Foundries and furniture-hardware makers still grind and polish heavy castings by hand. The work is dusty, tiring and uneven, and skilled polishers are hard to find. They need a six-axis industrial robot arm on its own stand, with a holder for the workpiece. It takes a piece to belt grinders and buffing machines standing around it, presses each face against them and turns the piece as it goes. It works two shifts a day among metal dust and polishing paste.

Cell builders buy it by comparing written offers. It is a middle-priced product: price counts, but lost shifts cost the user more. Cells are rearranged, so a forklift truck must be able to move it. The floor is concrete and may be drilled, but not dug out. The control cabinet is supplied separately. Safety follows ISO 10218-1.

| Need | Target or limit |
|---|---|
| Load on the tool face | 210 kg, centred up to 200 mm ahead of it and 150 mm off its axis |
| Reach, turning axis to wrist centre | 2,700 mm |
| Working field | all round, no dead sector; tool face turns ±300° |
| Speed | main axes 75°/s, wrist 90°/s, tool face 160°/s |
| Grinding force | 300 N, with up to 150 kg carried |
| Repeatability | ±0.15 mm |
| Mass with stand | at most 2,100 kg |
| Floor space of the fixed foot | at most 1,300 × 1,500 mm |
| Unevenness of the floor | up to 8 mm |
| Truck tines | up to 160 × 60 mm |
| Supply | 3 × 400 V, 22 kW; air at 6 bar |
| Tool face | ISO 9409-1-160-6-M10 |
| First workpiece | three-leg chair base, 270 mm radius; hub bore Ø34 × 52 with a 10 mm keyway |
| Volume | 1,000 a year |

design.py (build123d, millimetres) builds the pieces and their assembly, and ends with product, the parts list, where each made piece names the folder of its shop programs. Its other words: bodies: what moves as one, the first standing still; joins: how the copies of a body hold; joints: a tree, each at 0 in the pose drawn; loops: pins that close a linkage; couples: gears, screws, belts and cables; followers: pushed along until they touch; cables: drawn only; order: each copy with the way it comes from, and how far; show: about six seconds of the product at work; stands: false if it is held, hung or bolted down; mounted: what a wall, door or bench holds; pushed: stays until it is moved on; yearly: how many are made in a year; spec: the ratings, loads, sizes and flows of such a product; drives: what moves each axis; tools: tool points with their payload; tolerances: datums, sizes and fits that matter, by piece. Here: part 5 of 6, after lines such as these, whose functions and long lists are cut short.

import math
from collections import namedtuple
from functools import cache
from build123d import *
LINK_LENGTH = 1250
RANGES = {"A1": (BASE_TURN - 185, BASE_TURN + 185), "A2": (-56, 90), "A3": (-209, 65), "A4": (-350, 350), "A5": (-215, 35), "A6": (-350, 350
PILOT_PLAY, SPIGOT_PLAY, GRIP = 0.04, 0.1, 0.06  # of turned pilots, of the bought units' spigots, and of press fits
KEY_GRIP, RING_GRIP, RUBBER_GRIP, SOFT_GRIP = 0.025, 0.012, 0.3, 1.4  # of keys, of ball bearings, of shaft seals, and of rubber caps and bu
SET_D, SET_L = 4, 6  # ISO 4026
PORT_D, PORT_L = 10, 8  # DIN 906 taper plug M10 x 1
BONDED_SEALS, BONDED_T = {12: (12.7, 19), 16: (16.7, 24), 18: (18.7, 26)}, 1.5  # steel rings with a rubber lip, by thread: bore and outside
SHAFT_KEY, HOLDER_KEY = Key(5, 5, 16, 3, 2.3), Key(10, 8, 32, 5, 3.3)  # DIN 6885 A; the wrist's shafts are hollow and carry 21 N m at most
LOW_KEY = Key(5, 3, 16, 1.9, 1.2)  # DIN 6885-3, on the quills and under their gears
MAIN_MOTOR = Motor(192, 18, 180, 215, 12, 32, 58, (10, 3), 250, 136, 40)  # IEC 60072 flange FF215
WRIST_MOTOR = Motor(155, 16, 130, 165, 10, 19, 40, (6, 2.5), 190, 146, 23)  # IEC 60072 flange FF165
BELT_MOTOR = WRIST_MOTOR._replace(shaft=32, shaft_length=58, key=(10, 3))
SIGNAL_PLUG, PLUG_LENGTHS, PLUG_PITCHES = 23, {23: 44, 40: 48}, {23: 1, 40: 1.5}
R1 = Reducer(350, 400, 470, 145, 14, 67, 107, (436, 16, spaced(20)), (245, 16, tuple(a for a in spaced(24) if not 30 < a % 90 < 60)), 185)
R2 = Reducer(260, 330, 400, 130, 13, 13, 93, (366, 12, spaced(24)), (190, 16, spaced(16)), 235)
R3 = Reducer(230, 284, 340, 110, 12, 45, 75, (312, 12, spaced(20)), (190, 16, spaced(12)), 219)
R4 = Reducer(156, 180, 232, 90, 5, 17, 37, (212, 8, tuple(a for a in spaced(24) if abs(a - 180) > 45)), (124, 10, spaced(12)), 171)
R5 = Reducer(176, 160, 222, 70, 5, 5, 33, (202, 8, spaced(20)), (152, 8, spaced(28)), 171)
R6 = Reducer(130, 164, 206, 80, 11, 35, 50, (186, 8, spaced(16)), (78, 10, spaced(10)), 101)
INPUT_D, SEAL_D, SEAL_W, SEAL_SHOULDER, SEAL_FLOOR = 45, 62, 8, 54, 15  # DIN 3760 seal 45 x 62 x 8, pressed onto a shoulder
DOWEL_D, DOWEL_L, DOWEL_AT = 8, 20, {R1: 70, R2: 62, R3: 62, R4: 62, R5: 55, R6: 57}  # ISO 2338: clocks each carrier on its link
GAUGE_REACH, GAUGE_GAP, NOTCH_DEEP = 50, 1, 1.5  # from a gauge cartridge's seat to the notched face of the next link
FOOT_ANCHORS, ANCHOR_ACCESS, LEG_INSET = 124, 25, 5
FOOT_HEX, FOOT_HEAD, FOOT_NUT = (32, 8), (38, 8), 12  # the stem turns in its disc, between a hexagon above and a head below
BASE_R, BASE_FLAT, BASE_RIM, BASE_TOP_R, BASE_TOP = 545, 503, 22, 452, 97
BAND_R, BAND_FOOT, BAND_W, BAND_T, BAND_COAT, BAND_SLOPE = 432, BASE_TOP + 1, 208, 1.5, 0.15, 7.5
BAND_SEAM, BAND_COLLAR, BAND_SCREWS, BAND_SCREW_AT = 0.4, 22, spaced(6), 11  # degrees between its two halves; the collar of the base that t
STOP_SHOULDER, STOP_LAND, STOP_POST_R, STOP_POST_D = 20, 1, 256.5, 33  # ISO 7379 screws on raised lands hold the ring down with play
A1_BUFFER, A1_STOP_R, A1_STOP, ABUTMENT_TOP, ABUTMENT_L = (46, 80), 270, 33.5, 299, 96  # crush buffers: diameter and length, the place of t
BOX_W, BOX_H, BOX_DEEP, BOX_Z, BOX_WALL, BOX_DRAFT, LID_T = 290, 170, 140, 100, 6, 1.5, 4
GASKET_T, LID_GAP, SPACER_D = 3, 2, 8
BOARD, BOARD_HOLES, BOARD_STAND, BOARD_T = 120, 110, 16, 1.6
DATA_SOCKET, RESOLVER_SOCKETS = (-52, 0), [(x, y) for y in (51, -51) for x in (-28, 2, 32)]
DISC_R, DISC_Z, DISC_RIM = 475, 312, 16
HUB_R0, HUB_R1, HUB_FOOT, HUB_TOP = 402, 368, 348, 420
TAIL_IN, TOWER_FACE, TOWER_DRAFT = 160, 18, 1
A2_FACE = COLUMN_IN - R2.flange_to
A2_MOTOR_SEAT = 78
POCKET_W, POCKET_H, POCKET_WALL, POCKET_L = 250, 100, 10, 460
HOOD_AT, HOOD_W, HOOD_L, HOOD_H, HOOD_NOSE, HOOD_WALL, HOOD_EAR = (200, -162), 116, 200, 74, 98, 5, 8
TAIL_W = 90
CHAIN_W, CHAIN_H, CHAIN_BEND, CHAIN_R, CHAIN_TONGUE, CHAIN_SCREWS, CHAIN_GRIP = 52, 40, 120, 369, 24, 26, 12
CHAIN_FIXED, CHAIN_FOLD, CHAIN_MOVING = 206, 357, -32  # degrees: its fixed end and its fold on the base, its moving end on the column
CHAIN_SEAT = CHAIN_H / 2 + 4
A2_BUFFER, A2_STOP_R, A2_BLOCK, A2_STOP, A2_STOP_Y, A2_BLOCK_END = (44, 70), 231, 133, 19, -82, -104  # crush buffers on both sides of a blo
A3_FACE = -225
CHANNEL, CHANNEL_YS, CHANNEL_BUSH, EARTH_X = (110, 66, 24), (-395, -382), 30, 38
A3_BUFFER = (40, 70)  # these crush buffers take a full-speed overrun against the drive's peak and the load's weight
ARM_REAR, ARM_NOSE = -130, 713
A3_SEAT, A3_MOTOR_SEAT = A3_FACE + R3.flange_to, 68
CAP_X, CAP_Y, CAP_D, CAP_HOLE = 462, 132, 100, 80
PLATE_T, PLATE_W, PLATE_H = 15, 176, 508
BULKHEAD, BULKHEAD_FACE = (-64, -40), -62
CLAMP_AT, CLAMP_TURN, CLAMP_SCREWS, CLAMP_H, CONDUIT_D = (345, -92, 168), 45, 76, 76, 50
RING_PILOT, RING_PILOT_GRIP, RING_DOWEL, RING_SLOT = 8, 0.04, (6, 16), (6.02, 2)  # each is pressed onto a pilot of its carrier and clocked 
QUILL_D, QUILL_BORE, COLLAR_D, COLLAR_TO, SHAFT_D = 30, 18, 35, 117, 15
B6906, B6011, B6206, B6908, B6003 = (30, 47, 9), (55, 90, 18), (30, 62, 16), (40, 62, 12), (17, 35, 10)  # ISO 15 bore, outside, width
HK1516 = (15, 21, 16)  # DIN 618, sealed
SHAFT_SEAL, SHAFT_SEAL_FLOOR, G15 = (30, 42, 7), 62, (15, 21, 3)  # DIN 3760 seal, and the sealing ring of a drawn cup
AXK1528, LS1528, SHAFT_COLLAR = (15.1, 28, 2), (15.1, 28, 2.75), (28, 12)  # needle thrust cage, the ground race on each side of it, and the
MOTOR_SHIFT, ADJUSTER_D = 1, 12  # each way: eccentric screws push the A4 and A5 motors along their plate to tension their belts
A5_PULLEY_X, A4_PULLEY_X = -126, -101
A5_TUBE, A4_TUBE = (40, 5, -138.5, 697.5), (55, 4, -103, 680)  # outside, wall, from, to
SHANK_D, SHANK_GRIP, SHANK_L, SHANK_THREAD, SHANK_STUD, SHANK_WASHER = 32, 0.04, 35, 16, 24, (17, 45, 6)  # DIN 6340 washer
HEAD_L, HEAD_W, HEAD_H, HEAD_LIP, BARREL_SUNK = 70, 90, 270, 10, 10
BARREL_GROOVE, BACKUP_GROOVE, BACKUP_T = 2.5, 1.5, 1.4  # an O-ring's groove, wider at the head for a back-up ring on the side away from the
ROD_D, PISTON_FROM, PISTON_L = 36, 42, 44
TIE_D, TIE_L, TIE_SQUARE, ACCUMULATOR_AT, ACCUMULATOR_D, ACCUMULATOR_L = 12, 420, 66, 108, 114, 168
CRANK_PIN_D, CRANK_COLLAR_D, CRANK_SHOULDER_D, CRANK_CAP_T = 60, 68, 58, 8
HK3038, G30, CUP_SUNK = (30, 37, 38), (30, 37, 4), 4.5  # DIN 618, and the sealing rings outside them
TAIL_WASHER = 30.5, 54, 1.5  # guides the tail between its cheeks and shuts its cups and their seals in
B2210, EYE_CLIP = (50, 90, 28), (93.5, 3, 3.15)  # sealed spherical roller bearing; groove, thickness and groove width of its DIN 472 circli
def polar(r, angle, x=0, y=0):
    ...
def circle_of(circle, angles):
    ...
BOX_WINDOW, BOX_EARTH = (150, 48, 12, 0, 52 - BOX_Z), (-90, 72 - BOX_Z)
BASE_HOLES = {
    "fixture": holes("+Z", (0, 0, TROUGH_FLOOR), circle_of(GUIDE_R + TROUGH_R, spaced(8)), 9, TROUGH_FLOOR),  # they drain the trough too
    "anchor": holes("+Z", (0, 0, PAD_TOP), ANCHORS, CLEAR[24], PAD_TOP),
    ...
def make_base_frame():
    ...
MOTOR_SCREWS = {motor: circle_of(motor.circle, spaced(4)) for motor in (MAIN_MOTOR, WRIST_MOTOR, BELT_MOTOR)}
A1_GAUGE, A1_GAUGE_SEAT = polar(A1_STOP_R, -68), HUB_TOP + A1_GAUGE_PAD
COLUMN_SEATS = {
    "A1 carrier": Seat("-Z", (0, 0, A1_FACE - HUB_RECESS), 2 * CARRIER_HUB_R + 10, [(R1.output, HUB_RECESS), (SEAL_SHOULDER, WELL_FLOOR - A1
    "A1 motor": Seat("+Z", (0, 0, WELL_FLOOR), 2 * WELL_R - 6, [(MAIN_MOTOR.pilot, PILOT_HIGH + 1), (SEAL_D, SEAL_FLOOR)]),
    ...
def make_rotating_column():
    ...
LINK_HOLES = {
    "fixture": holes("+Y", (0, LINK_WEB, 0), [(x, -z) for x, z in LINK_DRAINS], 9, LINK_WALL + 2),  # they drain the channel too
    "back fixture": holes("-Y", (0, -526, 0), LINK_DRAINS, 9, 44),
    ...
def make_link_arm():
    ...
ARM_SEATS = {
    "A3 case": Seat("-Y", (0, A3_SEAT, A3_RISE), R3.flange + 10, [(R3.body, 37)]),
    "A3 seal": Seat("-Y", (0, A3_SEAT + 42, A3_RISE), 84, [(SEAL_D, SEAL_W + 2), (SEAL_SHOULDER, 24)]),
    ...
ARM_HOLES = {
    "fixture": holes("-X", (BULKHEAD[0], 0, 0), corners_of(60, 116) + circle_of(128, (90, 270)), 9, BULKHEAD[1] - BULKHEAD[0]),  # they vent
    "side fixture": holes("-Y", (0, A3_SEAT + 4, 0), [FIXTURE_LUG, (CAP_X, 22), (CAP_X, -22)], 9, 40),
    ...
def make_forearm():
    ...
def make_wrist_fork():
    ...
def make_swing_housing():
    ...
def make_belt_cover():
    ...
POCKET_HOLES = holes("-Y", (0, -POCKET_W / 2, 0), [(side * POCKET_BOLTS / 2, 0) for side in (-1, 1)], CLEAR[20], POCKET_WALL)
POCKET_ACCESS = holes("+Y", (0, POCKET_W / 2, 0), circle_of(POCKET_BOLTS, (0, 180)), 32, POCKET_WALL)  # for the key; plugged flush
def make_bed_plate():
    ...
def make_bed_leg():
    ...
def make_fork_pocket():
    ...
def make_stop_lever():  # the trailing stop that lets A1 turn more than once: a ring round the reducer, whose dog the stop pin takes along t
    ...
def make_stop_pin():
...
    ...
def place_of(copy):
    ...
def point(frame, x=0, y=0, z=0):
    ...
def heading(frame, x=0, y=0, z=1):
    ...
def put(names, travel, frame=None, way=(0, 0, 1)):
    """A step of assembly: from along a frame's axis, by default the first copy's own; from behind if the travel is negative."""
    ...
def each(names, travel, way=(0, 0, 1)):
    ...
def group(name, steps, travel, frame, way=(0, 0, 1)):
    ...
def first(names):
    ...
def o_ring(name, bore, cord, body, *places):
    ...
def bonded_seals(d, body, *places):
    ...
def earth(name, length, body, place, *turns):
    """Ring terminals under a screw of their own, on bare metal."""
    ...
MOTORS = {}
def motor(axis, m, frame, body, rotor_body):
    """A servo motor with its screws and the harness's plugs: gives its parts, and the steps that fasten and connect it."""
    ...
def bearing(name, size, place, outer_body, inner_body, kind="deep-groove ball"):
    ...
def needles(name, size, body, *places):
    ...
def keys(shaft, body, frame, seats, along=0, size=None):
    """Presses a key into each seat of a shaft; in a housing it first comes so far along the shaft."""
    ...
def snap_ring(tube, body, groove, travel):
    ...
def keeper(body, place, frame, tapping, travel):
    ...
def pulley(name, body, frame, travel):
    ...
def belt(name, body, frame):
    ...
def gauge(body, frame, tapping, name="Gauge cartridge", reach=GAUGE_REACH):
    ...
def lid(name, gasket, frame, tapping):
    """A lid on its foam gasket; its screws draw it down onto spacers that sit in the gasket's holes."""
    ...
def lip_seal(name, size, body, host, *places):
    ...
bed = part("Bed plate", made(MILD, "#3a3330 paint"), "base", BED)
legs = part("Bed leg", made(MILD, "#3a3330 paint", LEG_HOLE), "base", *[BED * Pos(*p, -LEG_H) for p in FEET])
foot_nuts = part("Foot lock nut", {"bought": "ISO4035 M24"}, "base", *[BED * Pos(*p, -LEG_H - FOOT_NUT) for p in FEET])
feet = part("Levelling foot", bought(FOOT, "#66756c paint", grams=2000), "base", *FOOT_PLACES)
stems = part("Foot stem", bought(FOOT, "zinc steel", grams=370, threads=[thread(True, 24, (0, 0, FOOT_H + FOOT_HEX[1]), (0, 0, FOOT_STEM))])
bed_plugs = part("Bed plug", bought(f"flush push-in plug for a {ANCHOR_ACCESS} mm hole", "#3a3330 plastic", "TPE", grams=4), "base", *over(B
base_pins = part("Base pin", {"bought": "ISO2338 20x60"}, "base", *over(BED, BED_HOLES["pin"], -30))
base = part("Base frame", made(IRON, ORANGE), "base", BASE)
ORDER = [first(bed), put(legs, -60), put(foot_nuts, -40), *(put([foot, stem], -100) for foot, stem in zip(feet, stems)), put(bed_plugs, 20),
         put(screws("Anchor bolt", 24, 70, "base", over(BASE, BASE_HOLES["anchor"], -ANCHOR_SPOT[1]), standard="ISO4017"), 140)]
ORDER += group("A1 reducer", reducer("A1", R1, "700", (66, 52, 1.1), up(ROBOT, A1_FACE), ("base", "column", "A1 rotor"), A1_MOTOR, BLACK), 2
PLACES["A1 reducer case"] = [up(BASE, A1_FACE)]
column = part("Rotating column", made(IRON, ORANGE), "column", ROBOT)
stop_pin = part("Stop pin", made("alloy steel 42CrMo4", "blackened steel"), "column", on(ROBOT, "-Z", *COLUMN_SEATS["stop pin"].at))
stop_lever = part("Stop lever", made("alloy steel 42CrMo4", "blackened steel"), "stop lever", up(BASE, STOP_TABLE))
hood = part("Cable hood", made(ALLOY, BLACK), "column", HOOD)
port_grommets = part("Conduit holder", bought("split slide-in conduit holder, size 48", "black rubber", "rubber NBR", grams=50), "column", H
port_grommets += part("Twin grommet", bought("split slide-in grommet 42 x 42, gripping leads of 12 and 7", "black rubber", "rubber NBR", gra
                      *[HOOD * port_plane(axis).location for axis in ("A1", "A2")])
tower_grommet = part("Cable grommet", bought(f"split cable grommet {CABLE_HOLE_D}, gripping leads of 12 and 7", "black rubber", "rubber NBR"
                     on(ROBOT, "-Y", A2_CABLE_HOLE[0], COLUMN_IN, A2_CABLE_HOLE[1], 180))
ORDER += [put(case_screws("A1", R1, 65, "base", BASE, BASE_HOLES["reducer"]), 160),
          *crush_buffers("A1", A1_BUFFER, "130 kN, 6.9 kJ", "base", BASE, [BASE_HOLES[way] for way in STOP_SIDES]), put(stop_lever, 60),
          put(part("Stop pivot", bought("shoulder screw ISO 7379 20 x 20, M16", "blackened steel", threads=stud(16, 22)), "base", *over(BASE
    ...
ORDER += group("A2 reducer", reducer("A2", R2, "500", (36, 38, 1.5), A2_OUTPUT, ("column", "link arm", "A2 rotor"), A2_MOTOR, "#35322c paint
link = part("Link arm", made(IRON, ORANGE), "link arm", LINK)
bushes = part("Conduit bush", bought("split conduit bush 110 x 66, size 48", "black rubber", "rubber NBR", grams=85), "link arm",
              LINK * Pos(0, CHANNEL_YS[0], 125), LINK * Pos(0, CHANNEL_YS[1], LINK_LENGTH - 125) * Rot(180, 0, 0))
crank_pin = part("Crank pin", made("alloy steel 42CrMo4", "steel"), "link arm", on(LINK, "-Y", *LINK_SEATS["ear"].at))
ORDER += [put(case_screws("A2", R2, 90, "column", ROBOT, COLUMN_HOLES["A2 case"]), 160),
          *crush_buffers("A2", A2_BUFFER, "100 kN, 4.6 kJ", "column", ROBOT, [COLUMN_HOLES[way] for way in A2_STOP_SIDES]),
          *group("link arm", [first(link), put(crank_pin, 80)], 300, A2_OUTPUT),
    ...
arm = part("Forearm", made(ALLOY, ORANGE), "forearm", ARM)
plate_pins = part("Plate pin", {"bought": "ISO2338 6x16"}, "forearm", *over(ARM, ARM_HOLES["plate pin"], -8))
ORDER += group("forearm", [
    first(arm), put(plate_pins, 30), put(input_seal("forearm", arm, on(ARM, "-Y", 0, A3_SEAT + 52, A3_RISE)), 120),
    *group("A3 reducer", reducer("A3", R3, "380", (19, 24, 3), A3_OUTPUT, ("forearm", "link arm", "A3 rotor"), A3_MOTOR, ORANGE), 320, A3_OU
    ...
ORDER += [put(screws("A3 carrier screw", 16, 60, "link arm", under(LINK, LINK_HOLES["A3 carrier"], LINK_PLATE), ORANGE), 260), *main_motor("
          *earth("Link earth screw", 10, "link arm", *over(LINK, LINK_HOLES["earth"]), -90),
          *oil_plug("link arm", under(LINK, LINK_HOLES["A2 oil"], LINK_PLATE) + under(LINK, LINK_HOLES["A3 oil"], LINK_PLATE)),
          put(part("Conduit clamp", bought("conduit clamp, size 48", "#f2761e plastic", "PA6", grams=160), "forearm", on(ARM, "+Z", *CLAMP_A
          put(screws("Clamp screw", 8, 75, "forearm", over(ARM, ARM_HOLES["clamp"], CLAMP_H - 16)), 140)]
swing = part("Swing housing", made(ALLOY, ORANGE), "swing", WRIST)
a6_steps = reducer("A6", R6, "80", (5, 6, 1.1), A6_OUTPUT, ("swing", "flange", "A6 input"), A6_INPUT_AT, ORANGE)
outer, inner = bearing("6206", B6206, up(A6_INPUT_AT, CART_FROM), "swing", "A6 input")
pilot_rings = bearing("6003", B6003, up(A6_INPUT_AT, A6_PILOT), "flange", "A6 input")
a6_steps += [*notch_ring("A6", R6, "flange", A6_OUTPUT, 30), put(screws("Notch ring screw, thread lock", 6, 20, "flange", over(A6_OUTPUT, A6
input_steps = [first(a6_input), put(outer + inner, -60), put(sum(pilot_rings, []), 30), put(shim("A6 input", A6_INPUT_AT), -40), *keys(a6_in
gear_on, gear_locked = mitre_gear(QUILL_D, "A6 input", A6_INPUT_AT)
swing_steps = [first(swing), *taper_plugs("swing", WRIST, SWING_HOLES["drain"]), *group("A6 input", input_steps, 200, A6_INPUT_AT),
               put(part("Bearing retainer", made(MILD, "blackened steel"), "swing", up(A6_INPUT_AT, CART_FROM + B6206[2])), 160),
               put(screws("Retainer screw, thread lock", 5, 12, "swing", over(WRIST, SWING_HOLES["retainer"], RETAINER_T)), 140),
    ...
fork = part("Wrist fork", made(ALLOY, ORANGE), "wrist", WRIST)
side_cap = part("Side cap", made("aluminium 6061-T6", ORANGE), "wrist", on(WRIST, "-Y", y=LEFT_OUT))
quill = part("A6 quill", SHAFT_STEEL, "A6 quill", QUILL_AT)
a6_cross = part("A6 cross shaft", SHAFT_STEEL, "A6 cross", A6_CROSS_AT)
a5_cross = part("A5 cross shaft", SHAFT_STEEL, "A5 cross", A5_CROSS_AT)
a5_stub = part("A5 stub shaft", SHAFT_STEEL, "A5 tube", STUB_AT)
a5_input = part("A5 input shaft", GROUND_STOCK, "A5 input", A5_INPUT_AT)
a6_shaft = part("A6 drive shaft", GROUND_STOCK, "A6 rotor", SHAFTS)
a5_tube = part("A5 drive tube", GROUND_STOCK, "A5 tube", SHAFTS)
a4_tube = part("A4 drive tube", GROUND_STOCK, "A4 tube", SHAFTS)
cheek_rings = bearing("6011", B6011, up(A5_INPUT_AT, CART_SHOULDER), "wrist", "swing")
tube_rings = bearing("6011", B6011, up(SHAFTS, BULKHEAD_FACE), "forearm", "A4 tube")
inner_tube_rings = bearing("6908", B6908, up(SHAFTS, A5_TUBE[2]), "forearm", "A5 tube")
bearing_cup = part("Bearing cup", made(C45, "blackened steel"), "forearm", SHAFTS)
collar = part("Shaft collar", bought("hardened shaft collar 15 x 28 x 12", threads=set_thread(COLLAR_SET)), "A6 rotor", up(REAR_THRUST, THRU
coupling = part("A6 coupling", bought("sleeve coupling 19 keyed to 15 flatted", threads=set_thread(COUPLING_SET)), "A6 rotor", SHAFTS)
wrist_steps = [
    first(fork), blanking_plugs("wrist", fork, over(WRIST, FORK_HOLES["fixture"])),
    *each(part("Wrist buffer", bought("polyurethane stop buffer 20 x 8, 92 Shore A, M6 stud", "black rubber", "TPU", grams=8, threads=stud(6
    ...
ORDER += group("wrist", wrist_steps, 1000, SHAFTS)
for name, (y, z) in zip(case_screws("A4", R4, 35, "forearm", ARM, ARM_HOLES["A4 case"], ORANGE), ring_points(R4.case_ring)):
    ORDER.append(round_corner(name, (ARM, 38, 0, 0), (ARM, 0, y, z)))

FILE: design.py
# ---------------------------------------------------------------- wrist motors
# Each belt is fed through the plate's middle bore and hooked over its motor's flanged pulley. The plain tube pulley slides into the slack loop through
# the same bore, and the eccentric screw then pushes the motor out. The cup and the A6 motor close the bore last.
ORDER += [gauge("forearm", ARM, ARM_HOLES["A4 gauge"]), put(sum(tube_rings, []), -130), *keeper("forearm", on(ARM, "-X", BULKHEAD_FACE), ARM, ARM_HOLES["keeper"], 120),
          *keys(a4_tube, "A4 tube", SHAFTS, A4_TUBE_KEYS[:1], -110),
          put(part("Motor plate", made("aluminium 6061-T6", ORANGE), "forearm", PLATE), 60),
          put(screws("Plate screw", 8, 20, "forearm", over(ARM, ARM_HOLES["plate"], PLATE_T - PLATE_SUNK)), 60),
          put(part("Belt adjuster", bought(f"eccentric screw M6, head {ADJUSTER_D}", "blackened steel", threads=stud(6, 12)), "forearm", *over(PLATE, PLATE_HOLES["adjuster"])), 30)]
TUBE_PULLEYS = {
    "A4": [*pulley("A4 tube pulley", "A4 tube", on(ARM, "-X", A4_PULLEY_X + 2 + TUBE_PULLEY_W), 100), snap_ring(a4_tube, "A4 tube", A4_TUBE_GROOVES[0], -70)],
    "A5": [snap_ring(a5_tube, "A5 tube", A5_TUBE_GROOVES[0], -70), *keys(a5_tube, "A5 tube", SHAFTS, A5_TUBE_KEYS, -80), *pulley("A5 tube pulley", "A5 tube", up(SHAFTS, A5_PULLEY_X + 2), -100)]}
for axis, x in (("A4", A4_PULLEY_X), ("A5", A5_PULLEY_X)):
    frame = on(ARM, "-X", ARM_REAR - PLATE_T, 0, WRIST_MOTORS[axis])
    unit, fasten = motor(axis, BELT_MOTOR, frame, "forearm", f"{axis} rotor")
    wheel = pulley(f"{axis} motor pulley", f"{axis} rotor", on(ARM, "+X", x, 0, WRIST_MOTORS[axis]), 80)
    ORDER += [*group(f"{axis} motor", [first(unit), *wheel], 140, frame), *fasten, belt("Motor belt", "forearm", on(ARM, "+X", x, turn=math.copysign(90, WRIST_MOTORS[axis]))), *TUBE_PULLEYS[axis]]
unit, fasten = motor("A6", WRIST_MOTOR, on(ARM, "-X", ARM_REAR - PLATE_T), "forearm", "A6 rotor")
ORDER += [*group("bearing cup", [first(bearing_cup), put(sum(inner_tube_rings, []), 30)], -40, SHAFTS), put(unit, 100), *fasten]

# ---------------------------------------------------------------- counterbalance
tail = part("Cylinder tail", made(C45, BLACK, TAIL_HOLES), "cylinder", BALANCER)
head = part("Cylinder head", made(C45, BLACK), "cylinder", HEAD)
eye = part("Rod eye", made(C45, BLACK, EYE_HOLE), "rod", EYE)
tail_cups = needles("HK3038", HK3038, "cylinder", *[up(on(BALANCER, way), TAIL_W / 2 - HK3038[2] - CUP_SUNK) for way in ("+Y", "-Y")])
tail_seals = lip_seal("Sealing ring G30", G30, "cylinder", tail, *[up(on(BALANCER, way), TAIL_W / 2 - CUP_SUNK) for way in ("+Y", "-Y")])
eye_rings = bearing("BS2-2210", B2210, on(EYE, "+Y", y=-B2210[2] / 2), "rod", "link arm", "spherical roller")
eye_clip = part("Eye circlip", bought("circlip for bores DIN 472 90 x 3", "blackened steel", "spring steel", flexible=True), "rod", on(EYE, "+Y", y=B2210[2] / 2 + 0.05))
join("snap", eye, eye_clip)
NIPPLE = bought("grease nipple DIN 71412 A, M6", "zinc steel", threads=stud(6, 5.5))
rod_wiper = part("Rod wiper", bought("metal-cased rod wiper 36 x 45 x 7", "black rubber", "TPU"), "cylinder", up(HEAD, HEAD_L - ROD_WIPER[2]))
piston_rings = [up(BALANCER, PISTON_FROM + z0) for _, z0, _ in PISTON.grooves]
glide_ring = part("Piston glide ring", bought("piston seal 60 x 49 x 4.2, glide ring for an O-ring, 400 bar", "#c0281e plastic", "TPU"), "rod", up(piston_rings[0], 0.1))
guide_rings = part("Piston guide ring", bought("split guide ring 60 x 4 x 1.55", "#6b5236 plastic", "PTFE", flexible=True), "rod", *[up(place, 0.05) for place in piston_rings[1:]])
rod_seal = part("Rod seal", bought("hydraulic rod seal 36 x 46 x 8, 400 bar", "black rubber", "TPU"), "cylinder", on(HEAD, "-Z", z=BUSH_FROM))
rod_bush = part("Rod bush", bought("wrapped bronze bush 36 x 40 x 20", "bronze", "phosphor bronze"), "cylinder", up(HEAD, BUSH_FROM))
join("press", tail, tail_cups)
join("press", eye, eye_rings[0])
join("press", head, rod_seal, rod_bush, rod_wiper)
barrel_rings = o_ring("Barrel O ring", BARREL.grooves[0][0], 2, "cylinder", *[up(BALANCER, z1 - BARREL_GROOVE / 2) for _, _, z1 in BARREL.grooves])
backup_ring = part("Barrel back-up ring", bought("endless back-up ring {:g} x {:g} x {:g}, 400 bar".format(*BACKUP_RING), "#c0281e plastic", "TPU"), "cylinder", up(BALANCER, BARREL.grooves[1][1]))
GAUGE_PORT, FILLING_PORT, *GAS_PORTS = [place for name in ("plug +X", "plug -X", "port") for place in over(HEAD, HEAD_HOLES[name])]
# Piston and eye are tightened against the shoulders of the rod, with thread lock; the tie rods are class 8.8.
ORDER += group("counterbalance", [
    first(tail), *each(tail_cups, 60), *each(tail_seals, 20), put(part("Grease nipple", NIPPLE, "cylinder", *over(BALANCER, TAIL_GREASE)), 20),
    put(part("Breather", bought("sintered bronze breather filter M10 x 1", "bronze", "brass", threads=stud(PORT_D, PORT_L, 1)), "cylinder", *over(BALANCER, TAIL_VENT["breather"])), 20),
    *group("barrel", [first(part("Cylinder barrel", made("structural steel S355", BLACK), "cylinder", BALANCER)), put(barrel_rings[:1], -20), put(backup_ring, 20), put(barrel_rings[1:], 20)], 60, BALANCER),
    *group("piston", [first(part("Piston rod", made(C45, "chrome", ROD), "rod", up(BALANCER, ROD_FROM))), put(part("Piston", made(C45, "steel", PISTON_HOLE), "rod", up(BALANCER, PISTON_FROM)), -60),
                      put(o_ring("Piston O ring", PISTON.grooves[0][0], 3.5, "rod", up(BALANCER, PISTON_FROM + PISTON_L / 2)), -40), put(glide_ring, -40),
                      put(guide_rings[:1], -20), put(guide_rings[1:], 20)], 360, BALANCER),
    *group("head", [first(head), put(rod_bush, -70), put(rod_seal, 60), put(rod_wiper, 20)], 260, BALANCER),
    put(part("Tie rod", {"bought": f"ROD M{TIE_D}x{TIE_L}"}, "cylinder", *over(BALANCER, TAIL_HOLES, TIE_L - 20)), 400),
    put(part("Tie nut", {"bought": f"ISO4032 M{TIE_D}"}, "cylinder", *[HEAD * Pos(*p, HEAD_L) for p in TIES]), 40), put(eye, 60), put(sum(eye_rings, []), 60),
    put(eye_clip, 20), put(part("Grease nipple", NIPPLE, "rod", *over(EYE, EYE_GREASE)), 20),
    *each(bonded_seals(16, "cylinder", GAUGE_PORT, FILLING_PORT), 20), put(bonded_seals(18, "cylinder", *GAS_PORTS), 20),
    put(part("Pressure gauge", bought("pressure gauge 50, 0 to 400 bar, M16 x 1.5", grams=130, threads=stud(16, 12, 1.5)), "cylinder", up(GAUGE_PORT, BONDED_T)), 30),
    put(part("Filling coupling", bought("self-closing filling coupling, 630 bar, M16 x 1.5 with sealing cap", grams=80, threads=stud(16, 12, 1.5)), "cylinder", up(FILLING_PORT, BONDED_T)), 30),
    put(part("Accumulator", bought("diaphragm accumulator 0.95 l, 350 bar, M18 x 1.5, with gas valve and rupture disc", BLACK, grams=4000, threads=stud(18, 12, 1.5)), "cylinder",
             *[up(port, BONDED_T) for port in GAS_PORTS]), 40)], 500, ROBOT, (0, -1, 0))
ORDER[-1]["turn"] = {"at": point(EYE), "axis": heading(EYE, 0, 1, 0), "angle": 40}  # it slides onto the crank pin with its tail raised, and swings down between the cheeks
REAR_PIN_AT, CRANK_CAP_AT = on(ROBOT, "-Y", *COLUMN_SEATS["balancer"].at), up(place_of(*crank_pin), CRANK_SHOULDER + B2210[2])
ORDER += [put(part("Tail washer", bought("plain thrust washer 30 x 54 x 1.5", "bronze", "phosphor bronze"), "cylinder", *[up(on(BALANCER, way), TAIL_W / 2) for way in ("+Y", "-Y")]), 100, ROBOT),
          put(part("Rear pin", made("case-hardening steel 16MnCr5", "steel"), "column", REAR_PIN_AT), 200), put(screws("Pin keeper screw", 8, 20, "column", over(REAR_PIN_AT, REAR_PIN_HOLE)), 40),
          put(part("Crank cap", made("structural steel S355", "blackened steel"), "link arm", CRANK_CAP_AT), 40), put(screws("Crank pin screw", 12, 30, "link arm", [up(CRANK_CAP_AT, CRANK_CAP_T)]), 60),
          gauge("link arm", LINK, LINK_HOLES["gauge"]), *each(part("Fork pocket", made("structural steel S355", "#35312e paint"), "column", *POCKETS), 100, (0, 1, 0))]
for number, pocket in enumerate(POCKETS, 1):
    plugs = part("Pocket plug", bought(f"flush push-in plug for a {POCKET_ACCESS.d} mm hole", "#35312e plastic", "TPE", grams=6), "column", *over(pocket, POCKET_ACCESS))
    join("press", [f"Fork pocket-{number}"], plugs)
    ORDER += [put(screws("Pocket bolt, thread lock", 20, 30, "column", under(pocket, POCKET_HOLES, POCKET_WALL)), POCKET_W + 40), put(plugs, 20)]

# ---------------------------------------------------------------- boxes at the foot, bedded on each other with sealant
CONNECTOR_PLATE, BOARD_AT = up(BOX, BOX_DEEP + LID_GAP), up(RDC, BOX_WALL + BOARD_STAND)
entry_seal = part("Entry grommet", bought("split multiple cable grommet 150 x 48", "black rubber", "rubber NBR", grams=60), "base", BOX * Pos(*BOX_WINDOW[3:], BOX_WALL))
join("press", ["Connector box-1"], entry_seal)
bands = part("Cable band", made("steel DC01", BLACK), "base", BASE * Rot(0, 0, 180), BASE)
ORDER.append(put(bands[:1], 560, way=(0, 1, 0)))  # in service this half slides round past the boxes to come off
ORDER += group("boxes", [
    first(part("Connector box", made(ALLOY, BLACK), "base", BOX)), put(part("Converter box", made(ALLOY, BLACK), "base", RDC), 40),
    put(screws("Converter box screw", 5, 16, "base", over(BOX, BOX_HOLES["converter box"], BOX_WALL)), 90),
    put(screws("Box top screw", 5, 6, "base", over(BOX, BOX_HOLES["top"]), "zinc steel"), 20),
    put(part("Resolver board", made("FR4", "green"), "base", BOARD_AT), 60), put(screws("Board screw", 3, 8, "base", over(RDC, RDC_HOLES["board"], BOARD_T), "zinc steel"), 60),
    *lid("Converter lid", "Converter gasket", RDC, RDC_HOLES["lid"])], 250, BOX)
ORDER += [put(screws("Box screw", 8, 20, "base", over(BASE, BASE_HOLES["box"], BOX_WALL)), 180),
          put(entry_seal, 160), *earth("Base earth screw", 20, "base", BOX * Pos(*BOX_EARTH, BOX_WALL), 100, 58), *lid("Connector plate", "Connector gasket", BOX, BOX_HOLES["lid"]),
          put(part("Motor connector X30", bought("keyed industrial connector size 32B with hood, five 2-pole 70 A and three 8-pole 16 A modules, 690 V", "dark grey paint",
                                                 "aluminium", grams=1300), "base", CONNECTOR_PLATE * Pos(*X30_AT, LID_T)), 40),
          put(screws("Connector screw", 5, 8, "base", over(CONNECTOR_PLATE, CONNECTOR_HOLES["X30"], 4), "zinc steel"), 130),
          put(part("Data connector X31", bought("keyed M23 panel socket, 17 poles, M20 x 1", "nickel", "zinc", grams=70, threads=stud(20, 8, 1)), "base", *over(CONNECTOR_PLATE, CONNECTOR_HOLES["X31"])), 30),
          put(part("Purge throttle", bought(f"in-line air filter, 5 micron, with {ORIFICE_D} mm orifice, 10 bar, M16 x 1", "brass", "brass", grams=60,
                                            threads=[*stud(16, 8, 1), thread(False, 16, (0, 0, THROTTLE_L), (0, 0, THROTTLE_L - 10), 1)]), "base", *over(CONNECTOR_PLATE, CONNECTOR_HOLES["air"])), 30),
          put(part("Air coupling", bought("air coupling M16 x 1, G1/4", "brass", "brass", grams=50, threads=stud(16, 8, 1)), "base", *over(CONNECTOR_PLATE, CONNECTOR_HOLES["air"], THROTTLE_L)), 30),
          put(part("Relief valve", bought("enclosure relief valve M16 x 1, opens at 50 mbar, 60 l/min", "black plastic", "PA6", grams=8, threads=stud(16, 8, 1)), "base",
                   *over(CONNECTOR_PLATE, CONNECTOR_HOLES["relief"])), 30)]
ORDER += [put(bands[1:], 560, way=(0, 1, 0)), *each(screws("Band screw", 5, 10, "base", [over(BASE, BASE_HOLES[f"band {a:g}"], BAND_T)[0] for a in BAND_SCREWS]), 30)]

# ---------------------------------------------------------------- flange, holder and workpiece
HOLDER_AT, ADAPTER_BACK = up(FLANGE, STEM_FROM), on(FLANGE, "-Z", z=ADAPTER.start)
holder = part("Part holder", made(C45, "blackened steel", HOLDER), "flange", HOLDER_AT)
cap = part("Forearm cap", bought(f"flanged sealing cap {CAP_HOLE}", "black rubber", "rubber NBR", grams=35), "forearm", on(ARM, "+Y", *ARM_SEATS["cap"].at))
flange = part("Tool flange", made("alloy steel 42CrMo4", "blackened steel"), "flange", FLANGE)
tool_pin = part("Tool pin", {"bought": "ISO2338 10x20"}, "flange", *over(FLANGE, FLANGE_HOLES["pin"], -10))
join("press", arm, cap)
join("press", flange, tool_pin)
join("press", ["Adapter plate-1"], holder)
ORDER += [put(cap, 30), put(flange, 40), put(screws("A6 carrier screw", 10, 30, "flange", over(FLANGE, FLANGE_HOLES["carrier"])), 60), put(tool_pin, 30),
          *group("holder", [first(holder), *keys(holder, "flange", HOLDER_AT, HOLDER_KEYS, size=HOLDER_KEY), put(part("Adapter plate", made(C45, "zinc steel"), "flange", FLANGE), -80),
                            put(part("Holder washer", bought(f"hardened washer DIN 6340 M{SHANK_THREAD}", "blackened steel"), "flange", ADAPTER_BACK), 40),
                            put(part("Holder nut, thread lock", {"bought": f"ISO4032 M{SHANK_THREAD}"}, "flange", up(ADAPTER_BACK, SHANK_WASHER[2])), 40)], 60, FLANGE),
          put(screws("Adapter screw, thread lock", 10, 20, "flange", over(FLANGE, ADAPTER_HOLES["screw"], -ADAPTER_SUNK)), 60),
          put(part("Chair base workpiece", bought("die-cast three-leg chair base, the workpiece", "aluminium", "aluminium", prop=True), "flange", up(HOLDER_AT, WORK_FROM)), 120),
          put(screws("Work screw", 12, 40, "flange", [up(HOLDER_AT, WORK_FROM + WORK_SEAT)]), 80)]


# ================================================================ harness
COIL_R, COIL_PITCH, HOSE_D = 28, 15, 9


def station(body, frame, at, toward, side=None):
    """A cross-section of a cable's way; the cables of a bundle lie apart along `side`."""
    toward = Vector(toward).normalized()
    return body, frame * Plane(at, x_dir=side and Vector(side) - toward * toward.dot(Vector(side)), z_dir=toward).location


def run(stations, spot=(0, 0)):
    return [[body, point(frame, *spot), heading(frame)] for body, frame in stations]


def round_a1(body, frame, angles, r, z, sense=1):
    return [station(body, frame * Rot(0, 0, a), (r, 0, z), (0, sense, 0), (0, 0, sense)) for a in angles]


CHAIN_HIGH = DISC_Z - CHAIN_SEAT
CHAIN_LOW = CHAIN_HIGH - 2 * CHAIN_BEND
INTO_BASE = [station("base", BASE, (x, 0, 52), (1, 0, 0), (0, 0, 1)) for x in (-BASE_TOP_R - BOX_WALL - ENTRY_T, 4 - BASE_TOP_R)]

FIXED_END = [station("base", CHAIN_ENDS["base"], (0, 0, z), (0, 0, 1), (1, 0, 0)) for z in (-CHAIN_GRIP, 0)]
MOVING_END = [station("column", CHAIN_ENDS["column"], (0, 0, z), (0, 0, -1), (1, 0, 0)) for z in (0, -CHAIN_GRIP)]
FOLD = [station("base", BASE * Rot(0, 0, CHAIN_FOLD + math.degrees(CHAIN_BEND * s / CHAIN_R)), (CHAIN_R, 0, CHAIN_LOW + CHAIN_BEND * (1 - c)), (0, c, s), (0, -s, c))
        for c, s in circle_of(2, (45, 90, 135))]
A1_CHAIN = [*FIXED_END, *round_a1("base", BASE, range(CHAIN_FOLD - 120, CHAIN_FOLD + 1, 30), CHAIN_R, CHAIN_LOW), *FOLD,
            *round_a1("base", BASE, range(CHAIN_FOLD, 200, -33), CHAIN_R, CHAIN_HIGH, -1), *MOVING_END]
RISER = [station("column", ROBOT, (252, -242, 328), (-0.68, 0.08, 0.73), (-0.45, -0.82, -0.34)), station("column", ROBOT, (218, -194, HUB_TOP - 22), (-0.2, 0.27, 0.94), (-0.76, -0.65, 0))]
PORTS = {name: [station("column", HOOD * port_plane(name).location, (0, size[2], side * (HOOD_WALL + 2)), (0, 0, 1), (1, 0, 0)) for side in (-1, 1)] for name, (_, _, size) in HOOD_PORTS.items()}
INTO_TOWER = [station("column", place_of(*tower_grommet), (0, 0, z), (0, 0, -1), (1, 0, 0)) for z in (4, -TOWER_FACE)]
A2_LOOP = [*PORTS["conduit"], station("column", ROBOT, (255, -408, 514), (0.72, -0.5, 0.5), (0.7, 0.7, -0.3)), station("link arm", LINK, (-4, -422, -80), (0.15, 0.15, 1), (0.8, 0.6, 0)),
           *(station("link arm", place_of(bushes[0]), (0, 0, z), (0, 0, 1), (1, 0, 0)) for z in (0, CHANNEL_BUSH))]
A3_LOOP = [*(station("link arm", place_of(bushes[1]), (0, 0, z), (0, 0, -1), (1, 0, 0)) for z in (CHANNEL_BUSH, 0)),
           station("link arm", LINK, (50, -428, LINK_LENGTH), (0.62, -0.42, 0.62), (0.75, 0.15, -0.6)),
           station("forearm", ARM, (210, -462, 85), (1, 0.1, 0), (0, 0.3, -1)), station("forearm", ARM, (400, -275, 105), (0.1, 1, 0.5), (0, 0.3, -1)),
           station("forearm", ARM * Pos(*CLAMP_AT) * Rot(0, 0, CLAMP_TURN), (0, -21, CLAMP_H / 2), (0, 1, 0), (0, 0, -1)),
           station("forearm", ARM * Pos(*CLAMP_AT) * Rot(0, 0, CLAMP_TURN), (0, 21, CLAMP_H / 2), (0, 1, 0), (0, 0, -1)),
           station("forearm", ARM, (232, 16, 251), (-0.72, 0.68, 0), (0, 0, -1)), station("forearm", ARM, (145, 104, 226), (-0.66, 0.58, -0.42), (0, 0, -1))]
OVER_MOTOR = [station("forearm", ARM, (x, 134, 182), (-1, 0, 0), (0, 0, -1)) for x in (40, -85)]
BEHIND_MOTOR = [station("forearm", ARM, (-160, 136, 105), (0, 0, -1), (1, 0, 0))]


def to_motor(axis, kind):
    """A motor's power cable (kind 0) or resolver cable (kind 1), from the foot to its plug."""
    lane, plug = int(axis[1]) - 1, MOTORS[axis][kind]
    x, y, z = point(ROBOT.inverse() * plug)
    bundled, sleeved = polar((12.5, 19)[kind], 60 * lane + 30 * kind), polar((8.5, 15)[kind], 90 * lane + 45 * kind)
    if kind:
        sx, sy = RESOLVER_SOCKETS[lane]
        slot = math.copysign(18.5 - 7.4 * (lane % 3), sy)
        way = run([station("base", BOARD_AT, at, toward) for at, toward in (((sx, sy, BOARD_T), (0, 0, 1)), (((sx - 65) / 2, (sy + slot) / 2, 32), (-65 - sx, slot - sy, 0)),
                                                                            ((-65, slot, BOARD_T), (0, 0, -1)), ((-59, slot, -28), (0.1, 0, -1)))])
    else:
        way = run([station("base", CONNECTOR_PLATE, (*X30_AT, LID_T - 14), (0, 0, -1), (0, 1, 0))], bundled)
    way += run(INTO_BASE, entry_spot(lane, kind)) + run(A1_CHAIN + RISER, chain_spot(lane, kind))
    if axis == "A1":
        way += run(PORTS[axis], TWIN_LEADS[kind]) + run([station("column", ROBOT, (x + 22, y - 58, z - 58), (-0.45, -0.15, 0.88))])
    elif axis == "A2":
        way += run(PORTS[axis] + INTO_TOWER, TWIN_LEADS[kind]) + run([station("column", ROBOT, (x + 25, y - 25, z - 33), (-1, 1, 0))])
    else:
        way += run(A2_LOOP + A3_LOOP + OVER_MOTOR + BEHIND_MOTOR * (axis != "A4"), sleeved)
        fan = [((205 + 15 * kind, 175, z + 20), (0, 0.2, -1)), ((x - 45, y - 45, z - 55), (1, 1, 0))] if axis == "A3" else [((x + 38, y + 38, z), (-1, 0, 0))]
        drop = [((170 - 14 * kind, 130, z + 70), (0, 0, -1))] * (axis == "A5")
        way += run([station("forearm", ROBOT, *row) for row in drop + fan])
    return {"d": cable_d(lane, kind), "finish": "#9a9c98 plastic" if kind else "black rubber", "through": way + run([station(way[-1][0], plug, (0, 0, 0), (0, 0, -1))])}


def air_hose():
    """The coiled hose that brings purge air to the boxes; its far end lies on the floor."""
    spine = Spline((562, -394, 72), (570, -396, -30), (625, -382, -92), (700, -374, -94), (738, -440, -94), tangents=((0, 0, -1), (0, -1, 0)))
    count = round(3 * spine.length / COIL_PITCH)
    turns = [station("base", ROBOT * spine.location_at(k / count, x_dir=(0.6, -0.5, 0.6)) * Rot(0, 0, 120 * k), (COIL_R, 0, 0), (0, 2 * math.pi * COIL_R, COIL_PITCH)) for k in range(count + 1)]
    return {"d": HOSE_D, "finish": "#ee4a22 plastic", "through": run([station("base", place_of("Air coupling-1"), (0, 0, 32), (0, 0, 1)), *turns])}


DATA_LEAD = [*(station("base", BOARD_AT, at, toward) for at, toward in (((*DATA_SOCKET, BOARD_T), (0, 0, 1)), ((-62, 15, 22), (-0.6, 0.8, 0)), ((-72, 30, 4), (0.15, -0.1, -1)), ((-52, 14, -26), (0.4, -0.3, -1)))),
             station("base", CONNECTOR_PLATE, (0, -10, -70), (-1, 0.3, 0)), station("base", CONNECTOR_PLATE, (*X31_AT, LID_T - 8), (0, 0, 1))]
# the earth comes from X30 to the base and goes on to the link arm; column and forearm are earthed through their motors
EARTH_LEADS = [run([station("base", CONNECTOR_PLATE, (*X30_AT, LID_T - 14), (0, 0, -1)), station("base", BOX, (-92, 42, 52), (-0.6, 0, -0.8)), station("base", place_of("Earth lug-2"), (LUG_L, 0, 3.6), (-1, 0, 0))]),
               run([station("base", place_of("Earth lug-3"), (LUG_L, 0, 3.6), (1, 0, 0)), station("base", BOX, (-60, 14, 38), (0.3, 0, 1)), station("base", BOX, (-26, -20, 66), (0.68, -0.73, 0)), *INTO_BASE])
               + run(A1_CHAIN + RISER, EARTH_SPOT) + run(A2_LOOP) + run(A3_LOOP[:2], (EARTH_X, 0))
               + run([station("link arm", LINK, (EARTH_X, -322, LINK_LENGTH - 70), (0, 1, 0.2)), station("link arm", place_of("Earth lug-1"), (LUG_L, 0, 3.6), (-1, 0, 0))])]
CABLES = [*(to_motor(axis, kind) for axis in RANGES for kind in (0, 1)), {"d": 5, "finish": "#9a9c98 plastic", "through": run(DATA_LEAD)},
          *({"d": EARTH_D, "finish": "#9bb02a plastic", "through": lead} for lead in EARTH_LEADS),
          *({"d": CONDUIT_D, "finish": "black plastic", "through": run(loop)} for loop in (A2_LOOP, A3_LOOP)), air_hose(),
          {"d": CHAIN_H, "finish": "black plastic", "through": run(A1_CHAIN[1:-1])}]


def placed(name, piece):
    return [place * piece for place in PLACES[name]]


if __name__ == "__main__":
    assembly = Compound(children=[
        *placed("Bed plate", make_bed_plate()),  # Bed plate
        *placed("Bed leg", make_bed_leg()),  # Bed leg
        *placed("Foot lock nut", make_nut(24, 36, FOOT_NUT)),  # Foot lock nut
        *placed("Levelling foot", make_levelling_foot()),  # Levelling foot
        *placed("Foot stem", make_foot_stem()),  # Foot stem
        *placed("Bed plug", make_pin(ANCHOR_ACCESS + SOFT_GRIP, -10, 0, 0.5)),  # Bed plug
        *placed("Base pin", make_pin(20, 0, 60, 2)),  # Base pin
        *placed("Base frame", make_base_frame()),  # Base frame
        *placed("Anchor bolt", make_screw("ISO4017", 24, 70)),  # Anchor bolt
        *placed("A1 reducer case", make_reducer_case(R1)),  # A1 reducer case
        *placed("A1 reducer carrier", make_reducer_carrier(R1)),  # A1 reducer carrier
        *placed("A1 input gear", make_input_gear(150)),  # A1 input gear
        *placed("A1 O ring", make_o_ring(395.2, 3)),  # A1 O ring
        *placed("Carrier O ring", make_o_ring(80, 3)),  # Carrier O ring
        *placed("Carrier dowel", make_pin(DOWEL_D, 0, DOWEL_L, 0.8)),  # Carrier dowel
        *placed("Rotating column", make_rotating_column()),  # Rotating column
        *placed("Stop pin", make_stop_pin()),  # Stop pin
        *placed("A1 stop screw", make_screw("ISO4762", 12, 120)),  # A1 stop screw
        *placed("Stop lever", make_stop_lever()),  # Stop lever
        *placed("Fixed end bracket", make_chain_bracket(1)),  # Fixed end bracket
        *placed("Moving end bracket", make_chain_bracket(-1)),  # Moving end bracket
        *placed("Chain screw", make_screw("ISO10642", 6, 16)),  # Chain screw
        *placed("A1 case screw", make_screw("ISO4762", 16, 65)),  # A1 case screw
        *placed("A1 crush buffer", make_crush_buffer(*A1_BUFFER)),  # A1 crush buffer
        *placed("A2 crush buffer", make_crush_buffer(*A2_BUFFER)),  # A2 crush buffer
        *placed("A3 crush buffer", make_crush_buffer(*A3_BUFFER)),  # A3 crush buffer
        *placed("Stop pivot", make_socket_fitting(16, 22, [(9.96, 0), (9.96, STOP_SHOULDER), (15, STOP_SHOULDER), (15, STOP_SHOULDER + 14, 1)], 10)),  # Stop pivot
        *placed("Gear case plug", make_headless(PORT_D, PORT_L, 5)),  # Gear case plug
        *placed("Blanking plug", make_pin(10, -10, 0, 1)),  # Blanking plug
        *placed("A1 carrier screw", make_screw("ISO4762", 16, 60)),  # A1 carrier screw
        *placed("Input seal", make_lip_seal(INPUT_D, SEAL_D, SEAL_W)),  # Input seal
        *placed("A1 motor stator", make_motor_stator(MAIN_MOTOR)),  # A1 motor stator
        *placed("A1 motor rotor", make_motor_rotor(MAIN_MOTOR)),  # A1 motor rotor
        *placed("A1 brake", make_motor_insert(MAIN_MOTOR, 1)),  # A1 brake
        *placed("A1 resolver", make_motor_insert(MAIN_MOTOR, 2)),  # A1 resolver
        *placed("Main motor screw", make_screw("ISO4762", 12, 35)),  # Main motor screw
        *placed("Main power plug", make_motor_plug(MAIN_MOTOR.plug)),  # Main power plug
        *placed("Power plug", make_motor_plug(WRIST_MOTOR.plug)),  # Power plug
        *placed("Resolver plug", make_motor_plug(SIGNAL_PLUG)),  # Resolver plug
        *placed("Input gear screw, thread lock", make_screw("ISO4762", 12, 100)),  # Input gear screw, thread lock
        *placed("Bonded seal M12", make_ring(*BONDED_SEALS[12], BONDED_T)),  # Bonded seal M12
        *placed("Bonded seal M16", make_ring(*BONDED_SEALS[16], BONDED_T)),  # Bonded seal M16
        *placed("Bonded seal M18", make_ring(*BONDED_SEALS[18], BONDED_T)),  # Bonded seal M18
        *placed("Gauge cartridge", make_gauge_cartridge(GAUGE_REACH)),  # Gauge cartridge
        *placed("Long gauge cartridge", make_gauge_cartridge(A1_GAUGE_SEAT - ABUTMENT_TOP)),  # Long gauge cartridge
        *placed("Cable grommet", make_cable_grommet()),  # Cable grommet
        *placed("Cable hood", make_cable_hood()),  # Cable hood
        *placed("Conduit holder", make_port_grommet(CONDUIT_PORT)),  # Conduit holder
        *placed("Twin grommet", make_port_grommet(TWIN_PORT)),  # Twin grommet
        *placed("Hood screw", make_screw("ISO4762", 6, 20)),  # Hood screw
        *placed("A2 reducer case", make_reducer_case(R2)),  # A2 reducer case
        *placed("A2 reducer carrier", make_reducer_carrier(R2)),  # A2 reducer carrier
        *placed("A2 input gear", make_input_gear(A2_MOTOR_SEAT - A2_FACE - 7)),  # A2 input gear
        *placed("A2 O ring", make_o_ring(325.2, 3)),  # A2 O ring
        *placed("Link arm", make_link_arm()),  # Link arm
        *placed("Conduit bush", make_conduit_bush()),  # Conduit bush
        *placed("A2 case screw", make_screw("ISO4762", 12, 90)),  # A2 case screw
        *placed("A2 carrier screw", make_screw("ISO4762", 16, 60)),  # A2 carrier screw
        *placed("A2 motor stator", make_motor_stator(MAIN_MOTOR)),  # A2 motor stator
        *placed("A2 motor rotor", make_motor_rotor(MAIN_MOTOR)),  # A2 motor rotor
        *placed("A2 brake", make_motor_insert(MAIN_MOTOR, 1)),  # A2 brake
        *placed("A2 resolver", make_motor_insert(MAIN_MOTOR, 2)),  # A2 resolver
        *placed("Oil plug", make_socket_fitting(16, 12, [(10.5, 0), (10.5, 4, 1)], 8)),  # Oil plug
        *placed("Forearm", make_forearm()),  # Forearm
        *placed("Plate pin", make_pin(6, 0, 16, 0.6)),  # Plate pin
        *placed("Fin screw", make_screw("ISO4762", 6, 10)),  # Fin screw
        *placed("A3 reducer case", make_reducer_case(R3)),  # A3 reducer case
        *placed("A3 reducer carrier", make_reducer_carrier(R3)),  # A3 reducer carrier
        *placed("A3 input gear", make_input_gear(A3_MOTOR_SEAT - A3_FACE - 7)),  # A3 input gear
        *placed("A3 O ring", make_o_ring(279.2, 3)),  # A3 O ring
        *placed("A3 case screw", make_screw("ISO4762", 12, 55)),  # A3 case screw
        *placed("A3 carrier screw", make_screw("ISO4762", 16, 60)),  # A3 carrier screw
        *placed("A3 motor stator", make_motor_stator(MAIN_MOTOR)),  # A3 motor stator
        *placed("A3 motor rotor", make_motor_rotor(MAIN_MOTOR)),  # A3 motor rotor
        *placed("A3 brake", make_motor_insert(MAIN_MOTOR, 1)),  # A3 brake
        *placed("A3 resolver", make_motor_insert(MAIN_MOTOR, 2)),  # A3 resolver
        *placed("Earth lug", make_earth_lug()),  # Earth lug
        *placed("Link earth screw", make_screw("ISO4762", 6, 10)),  # Link earth screw
        *placed("Conduit clamp", make_conduit_clamp()),  # Conduit clamp
        *placed("Clamp screw", make_screw("ISO4762", 8, 75)),  # Clamp screw
        *placed("Swing housing", make_swing_housing()),  # Swing housing
        *placed("A6 reducer case", make_reducer_case(R6)),  # A6 reducer case
        *placed("A6 reducer carrier", make_reducer_carrier(R6)),  # A6 reducer carrier
        *placed("A6 input gear", make_a6_input_gear()),  # A6 input gear
        *placed("A6 O ring", make_o_ring(159.2, 3)),  # A6 O ring
        *placed("Bearing 6206 outer ring", make_bearing_ring(B6206, True)),  # Bearing 6206 outer ring
        *placed("Bearing 6206 inner ring", make_bearing_ring(B6206, False)),  # Bearing 6206 inner ring
        *placed("Bearing 6003 outer ring", make_bearing_ring(B6003, True)),  # Bearing 6003 outer ring
        *placed("Bearing 6003 inner ring", make_bearing_ring(B6003, False)),  # Bearing 6003 inner ring
        *placed("A6 notch ring", make_a6_notch_ring()),  # A6 notch ring
        *placed("Notch ring dowel", make_pin(RING_DOWEL[0], 0, RING_DOWEL[1], 0.6)),  # Notch ring dowel
        *placed("Notch ring screw, thread lock", make_screw("ISO4762", 6, 20)),  # Notch ring screw, thread lock
        *placed("Gear shim", make_ring(30.1, 36, 2)),  # Gear shim
        *placed("Key", make_key(SHAFT_KEY)),  # Key
        *placed("Low key", make_key(LOW_KEY)),  # Low key

        *placed("Mitre gear bore 30", make_mitre_gear(QUILL_D)),  # Mitre gear bore 30
        *placed("Set screw, thread lock", make_headless(SET_D, SET_L, 2)),  # Set screw, thread lock
        *placed("Bearing retainer", make_bearing_retainer()),  # Bearing retainer
        *placed("Retainer screw, thread lock", make_screw("ISO4762", 5, 12)),  # Retainer screw, thread lock
        *placed("A6 case screw", make_screw("ISO4762", 8, 30)),  # A6 case screw
        *placed("A5 reducer case", make_reducer_case(R5)),  # A5 reducer case
        *placed("A5 reducer carrier", make_reducer_carrier(R5)),  # A5 reducer carrier
        *placed("A5 input gear", make_a5_input_gear()),  # A5 input gear
        *placed("A5 O ring", make_o_ring(155.2, 3)),  # A5 O ring
        *placed("A5 case screw", make_screw("ISO4762", 8, 35)),  # A5 case screw
        *placed("Wrist fork", make_wrist_fork()),  # Wrist fork
        *placed("Side cap", make_side_cap()),  # Side cap
        *placed("A6 quill", make_a6_quill()),  # A6 quill
        *placed("A6 cross shaft", make_a6_cross_shaft()),  # A6 cross shaft
        *placed("A5 cross shaft", make_a5_cross_shaft()),  # A5 cross shaft
        *placed("A5 stub shaft", make_a5_stub_shaft()),  # A5 stub shaft
        *placed("A5 input shaft", make_a5_input_shaft()),  # A5 input shaft
        *placed("A6 drive shaft", make_a6_drive_shaft()),  # A6 drive shaft
        *placed("A5 drive tube", make_a5_drive_tube()),  # A5 drive tube
        *placed("A4 drive tube", make_a4_drive_tube()),  # A4 drive tube
        *placed("Bearing 6011 outer ring", make_bearing_ring(B6011, True)),  # Bearing 6011 outer ring
        *placed("Bearing 6011 inner ring", make_bearing_ring(B6011, False)),  # Bearing 6011 inner ring
        *placed("Bearing 6908 outer ring", make_bearing_ring(B6908, True)),  # Bearing 6908 outer ring
        *placed("Bearing 6908 inner ring", make_bearing_ring(B6908, False)),  # Bearing 6908 inner ring
        *placed("Bearing cup", make_bearing_cup()),  # Bearing cup
        *placed("Bearing keeper", make_bearing_keeper()),  # Bearing keeper
        *placed("Snap ring 55", make_snap_ring(A4_TUBE[0])),  # Snap ring 55
        *placed("Snap ring 40", make_snap_ring(A5_TUBE[0])),  # Snap ring 40
        *placed("Thrust bearing", make_ring(*AXK1528)),  # Thrust bearing
        *placed("Thrust race", make_ring(*LS1528)),  # Thrust race
        *placed("Shaft collar", make_shaft_collar()),  # Shaft collar
        *placed("A6 coupling", make_coupling()),  # A6 coupling
        *placed("Wrist buffer", make_fitting(6, 10, [(10, 0), (10, 8, 2)])),  # Wrist buffer
        *placed("A5 carrier screw", make_screw("ISO4762", 8, 30)),  # A5 carrier screw
        *placed("Gear cartridge", make_gear_cartridge()),  # Gear cartridge
        *placed("Bearing 6906 outer ring", make_bearing_ring(B6906, True)),  # Bearing 6906 outer ring
        *placed("Bearing 6906 inner ring", make_bearing_ring(B6906, False)),  # Bearing 6906 inner ring
        *placed("Cartridge O ring", make_o_ring(58.8, 2)),  # Cartridge O ring
        *placed("Cartridge seal", make_lip_seal(*SHAFT_SEAL)),  # Cartridge seal
        *placed("Sealing ring G15", make_lip_seal(*G15)),  # Sealing ring G15
        *placed("Needle bearing HK1516", make_needle_bearing(HK1516)),  # Needle bearing HK1516
        *placed("Cartridge screw", make_screw("ISO4762", 5, 16)),  # Cartridge screw
        *placed("Mitre gear bore 15", make_mitre_gear(SHAFT_D)),  # Mitre gear bore 15
        *placed("Quill pulley", make_pulley(PULLEYS["Quill pulley"])),  # Quill pulley
        *placed("Cross pulley", make_pulley(PULLEYS["Cross pulley"])),  # Cross pulley
        *placed("A6 wrist belt", make_belt(*BELTS["A6 wrist belt"])),  # A6 wrist belt
        *placed("Roller eccentric", make_roller_eccentric()),  # Roller eccentric
        *placed("Roller ring", make_roller_ring()),  # Roller ring
        *placed("Input pulley", make_pulley(PULLEYS["Input pulley"])),  # Input pulley
        *placed("A5 cross pulley", make_pulley(PULLEYS["A5 cross pulley"])),  # A5 cross pulley
        *placed("A5 wrist belt", make_belt(*BELTS["A5 wrist belt"])),  # A5 wrist belt
        *placed("Roller screw, thread lock", make_screw("ISO4762", 6, 30)),  # Roller screw, thread lock
        *placed("Belt cover", make_belt_cover()),  # Belt cover
        *placed("Cover screw", make_screw("ISO4762", 6, 35)),  # Cover screw
        *placed("A4 reducer case", make_reducer_case(R4)),  # A4 reducer case
        *placed("A4 reducer carrier", make_reducer_carrier(R4)),  # A4 reducer carrier
        *placed("A4 input gear", make_a4_input_gear()),  # A4 input gear
        *placed("A4 O ring", make_o_ring(175.2, 3)),  # A4 O ring
        *placed("A4 notch ring", make_a4_notch_ring()),  # A4 notch ring
        *placed("A4 carrier screw", make_screw("ISO4762", 10, 120)),  # A4 carrier screw
        *placed("A4 case screw", make_screw("ISO4762", 8, 35)),  # A4 case screw
        *placed("A4 tube pulley", make_pulley(PULLEYS["A4 tube pulley"])),  # A4 tube pulley
        *placed("Motor belt", make_belt(*BELTS["Motor belt"])),  # Motor belt
        *placed("A5 tube pulley", make_pulley(PULLEYS["A5 tube pulley"])),  # A5 tube pulley
        *placed("Motor plate", make_motor_plate()),  # Motor plate
        *placed("Plate screw", make_screw("ISO4762", 8, 20)),  # Plate screw
        *placed("Belt adjuster", make_belt_adjuster()),  # Belt adjuster
        *placed("A6 motor stator", make_motor_stator(WRIST_MOTOR)),  # A6 motor stator
        *placed("A6 motor rotor", make_motor_rotor(WRIST_MOTOR)),  # A6 motor rotor
        *placed("A6 brake", make_motor_insert(WRIST_MOTOR, 1)),  # A6 brake
        *placed("A6 resolver", make_motor_insert(WRIST_MOTOR, 2)),  # A6 resolver
        *placed("Wrist motor screw", make_screw("ISO4762", 10, 30)),  # Wrist motor screw
        *placed("A4 motor stator", make_motor_stator(BELT_MOTOR)),  # A4 motor stator
        *placed("A4 motor rotor", make_motor_rotor(BELT_MOTOR)),  # A4 motor rotor
        *placed("A4 brake", make_motor_insert(BELT_MOTOR, 1)),  # A4 brake
        *placed("A4 resolver", make_motor_insert(BELT_MOTOR, 2)),  # A4 resolver
        *placed("A4 motor pulley", make_pulley(PULLEYS["A4 motor pulley"])),  # A4 motor pulley
        *placed("A5 motor stator", make_motor_stator(BELT_MOTOR)),  # A5 motor stator
        *placed("A5 motor rotor", make_motor_rotor(BELT_MOTOR)),  # A5 motor rotor
        *placed("A5 brake", make_motor_insert(BELT_MOTOR, 1)),  # A5 brake
        *placed("A5 resolver", make_motor_insert(BELT_MOTOR, 2)),  # A5 resolver
        *placed("A5 motor pulley", make_pulley(PULLEYS["A5 motor pulley"])),  # A5 motor pulley
        *placed("Cylinder tail", make_cylinder_tail()),  # Cylinder tail
        *placed("Cylinder head", make_cylinder_head()),  # Cylinder head
        *placed("Rod eye", make_rod_eye()),  # Rod eye
        *placed("Needle bearing HK3038", make_needle_bearing(HK3038)),  # Needle bearing HK3038
        *placed("Sealing ring G30", make_lip_seal(*G30)),  # Sealing ring G30
        *placed("Tail washer", make_ring(*TAIL_WASHER)),  # Tail washer
        *placed("Bearing BS2-2210 outer ring", make_bearing_ring(B2210, True, 0)),  # Bearing BS2-2210 outer ring
        *placed("Bearing BS2-2210 inner ring", make_bearing_ring(B2210, False, 0)),  # Bearing BS2-2210 inner ring
        *placed("Eye circlip", make_slit_ring(B2210[1] - 9, *EYE_CLIP[:2])),  # Eye circlip
        *placed("Grease nipple", make_fitting(6, 5.5, [(2.4, 0), (2.4, 6), (3.25, 7.5), (1.8, 10)], 7, 3)),  # Grease nipple
        *placed("Breather", make_fitting(PORT_D, PORT_L, [(5.5, 0), (5.5, 10, 1)], 13, 5)),  # Breather
        *placed("Rod seal", make_lip_seal(*ROD_SEAL, 0.8)),  # Rod seal
        *placed("Rod wiper", make_lip_seal(*ROD_WIPER)),  # Rod wiper
        *placed("Rod bush", make_ring(ROD_BUSH[0], ROD_BUSH[1] + GRIP, ROD_BUSH[2])),  # Rod bush
        *placed("Barrel O ring", make_o_ring(66.8, 2)),  # Barrel O ring
        *placed("Barrel back-up ring", make_ring(*BACKUP_RING)),  # Barrel back-up ring
        *placed("Cylinder barrel", make_cylinder_barrel()),  # Cylinder barrel
        *placed("Piston rod", make_piston_rod()),  # Piston rod
        *placed("Piston", make_piston()),  # Piston
        *placed("Piston O ring", make_o_ring(49, 3.5)),  # Piston O ring
        *placed("Piston glide ring", make_ring(*GLIDE_RING)),  # Piston glide ring
        *placed("Piston guide ring", make_slit_ring(*GUIDE_RING)),  # Piston guide ring
        *placed("Tie rod", make_pin(TIE_D, -TIE_L, 0, 0.6)),  # Tie rod
        *placed("Tie nut", make_nut(TIE_D, 18, 10.8)),  # Tie nut
        *placed("Pressure gauge", make_pressure_gauge()),  # Pressure gauge
        *placed("Filling coupling", make_fitting(16, 12, [(8, 0), (8, 12), (10, 12), (10, 30, 2)], 22, 9)),  # Filling coupling
        *placed("Accumulator", make_accumulator()),  # Accumulator
        *placed("Rear pin", make_rear_pin()),  # Rear pin
        *placed("Pin keeper screw", make_screw("ISO4762", 8, 20)),  # Pin keeper screw
        *placed("Crank pin", make_crank_pin()),  # Crank pin
        *placed("Crank pin screw", make_screw("ISO4762", 12, 30)),  # Crank pin screw
        *placed("Crank cap", make_crank_cap()),  # Crank cap
        *placed("Fork pocket", make_fork_pocket()),  # Fork pocket
        *placed("Pocket bolt, thread lock", make_screw("ISO4762", 20, 30)),  # Pocket bolt, thread lock
        *placed("Pocket plug", make_pin(POCKET_ACCESS.d + SOFT_GRIP, -POCKET_WALL, 0, 0.5)),  # Pocket plug
        *placed("Entry grommet", make_entry_seal()),  # Entry grommet
        *placed("Cable band", make_cable_band()),  # Cable band
        *placed("Connector box", make_connector_box()),  # Connector box
        *placed("Converter box", make_converter_box()),  # Converter box
        *placed("Converter box screw", make_screw("ISO4762", 5, 16)),  # Converter box screw
        *placed("Box top screw", make_screw("ISO4762", 5, 6)),  # Box top screw
        *placed("Resolver board", make_resolver_board()),  # Resolver board
        *placed("Board screw", make_screw("ISO4762", 3, 8)),  # Board screw
        *placed("Converter gasket", make_converter_gasket()),  # Converter gasket
        *placed("Lid spacer", make_ring(5.3, SPACER_D, LID_GAP)),  # Lid spacer
        *placed("Converter lid", make_converter_lid()),  # Converter lid
        *placed("Lid screw", make_screw("ISO4762", 5, 16)),  # Lid screw
        *placed("Box screw", make_screw("ISO4762", 8, 20)),  # Box screw
        *placed("Base earth screw", make_screw("ISO4762", 6, 20)),  # Base earth screw
        *placed("Connector gasket", make_connector_gasket()),  # Connector gasket
        *placed("Connector plate", make_connector_plate()),  # Connector plate
        *placed("Motor connector X30", make_motor_connector()),  # Motor connector X30
        *placed("Connector screw", make_screw("ISO4762", 5, 8)),  # Connector screw
        *placed("Data connector X31", make_fitting(20, 8, [(11.5, 0), (11.5, 26, 1)], 27, 6)),  # Data connector X31
        *placed("Air coupling", make_fitting(16, 8, [(9, 0), (9, 22), (6, 24), (6, 32)], 22, 8, 6)),  # Air coupling
        *placed("Purge throttle", make_purge_throttle()),  # Purge throttle
        *placed("Relief valve", make_fitting(16, 8, [(9, 0), (9, 12, 2)], 19, 5)),  # Relief valve
        *placed("Band screw", make_screw("ISO4762", 5, 10)),  # Band screw
        *placed("Part holder", make_part_holder()),  # Part holder
        *placed("Holder key", make_key(HOLDER_KEY)),  # Holder key
        *placed("Forearm cap", make_sealing_cap()),  # Forearm cap
        *placed("Tool flange", make_tool_flange()),  # Tool flange
        *placed("Tool pin", make_pin(10, 0, 20, 1)),  # Tool pin
        *placed("A6 carrier screw", make_screw("ISO4762", 10, 30)),  # A6 carrier screw
        *placed("Adapter plate", make_adapter_plate()),  # Adapter plate
        *placed("Holder washer", make_ring(*SHANK_WASHER)),  # Holder washer
        *placed("Holder nut, thread lock", make_nut(SHANK_THREAD, 24, 14.8)),  # Holder nut, thread lock
        *placed("Adapter screw, thread lock", make_screw("ISO4762", 10, 20)),  # Adapter screw, thread lock
        *placed("Chair base workpiece", make_chair_base()),  # Chair base workpiece
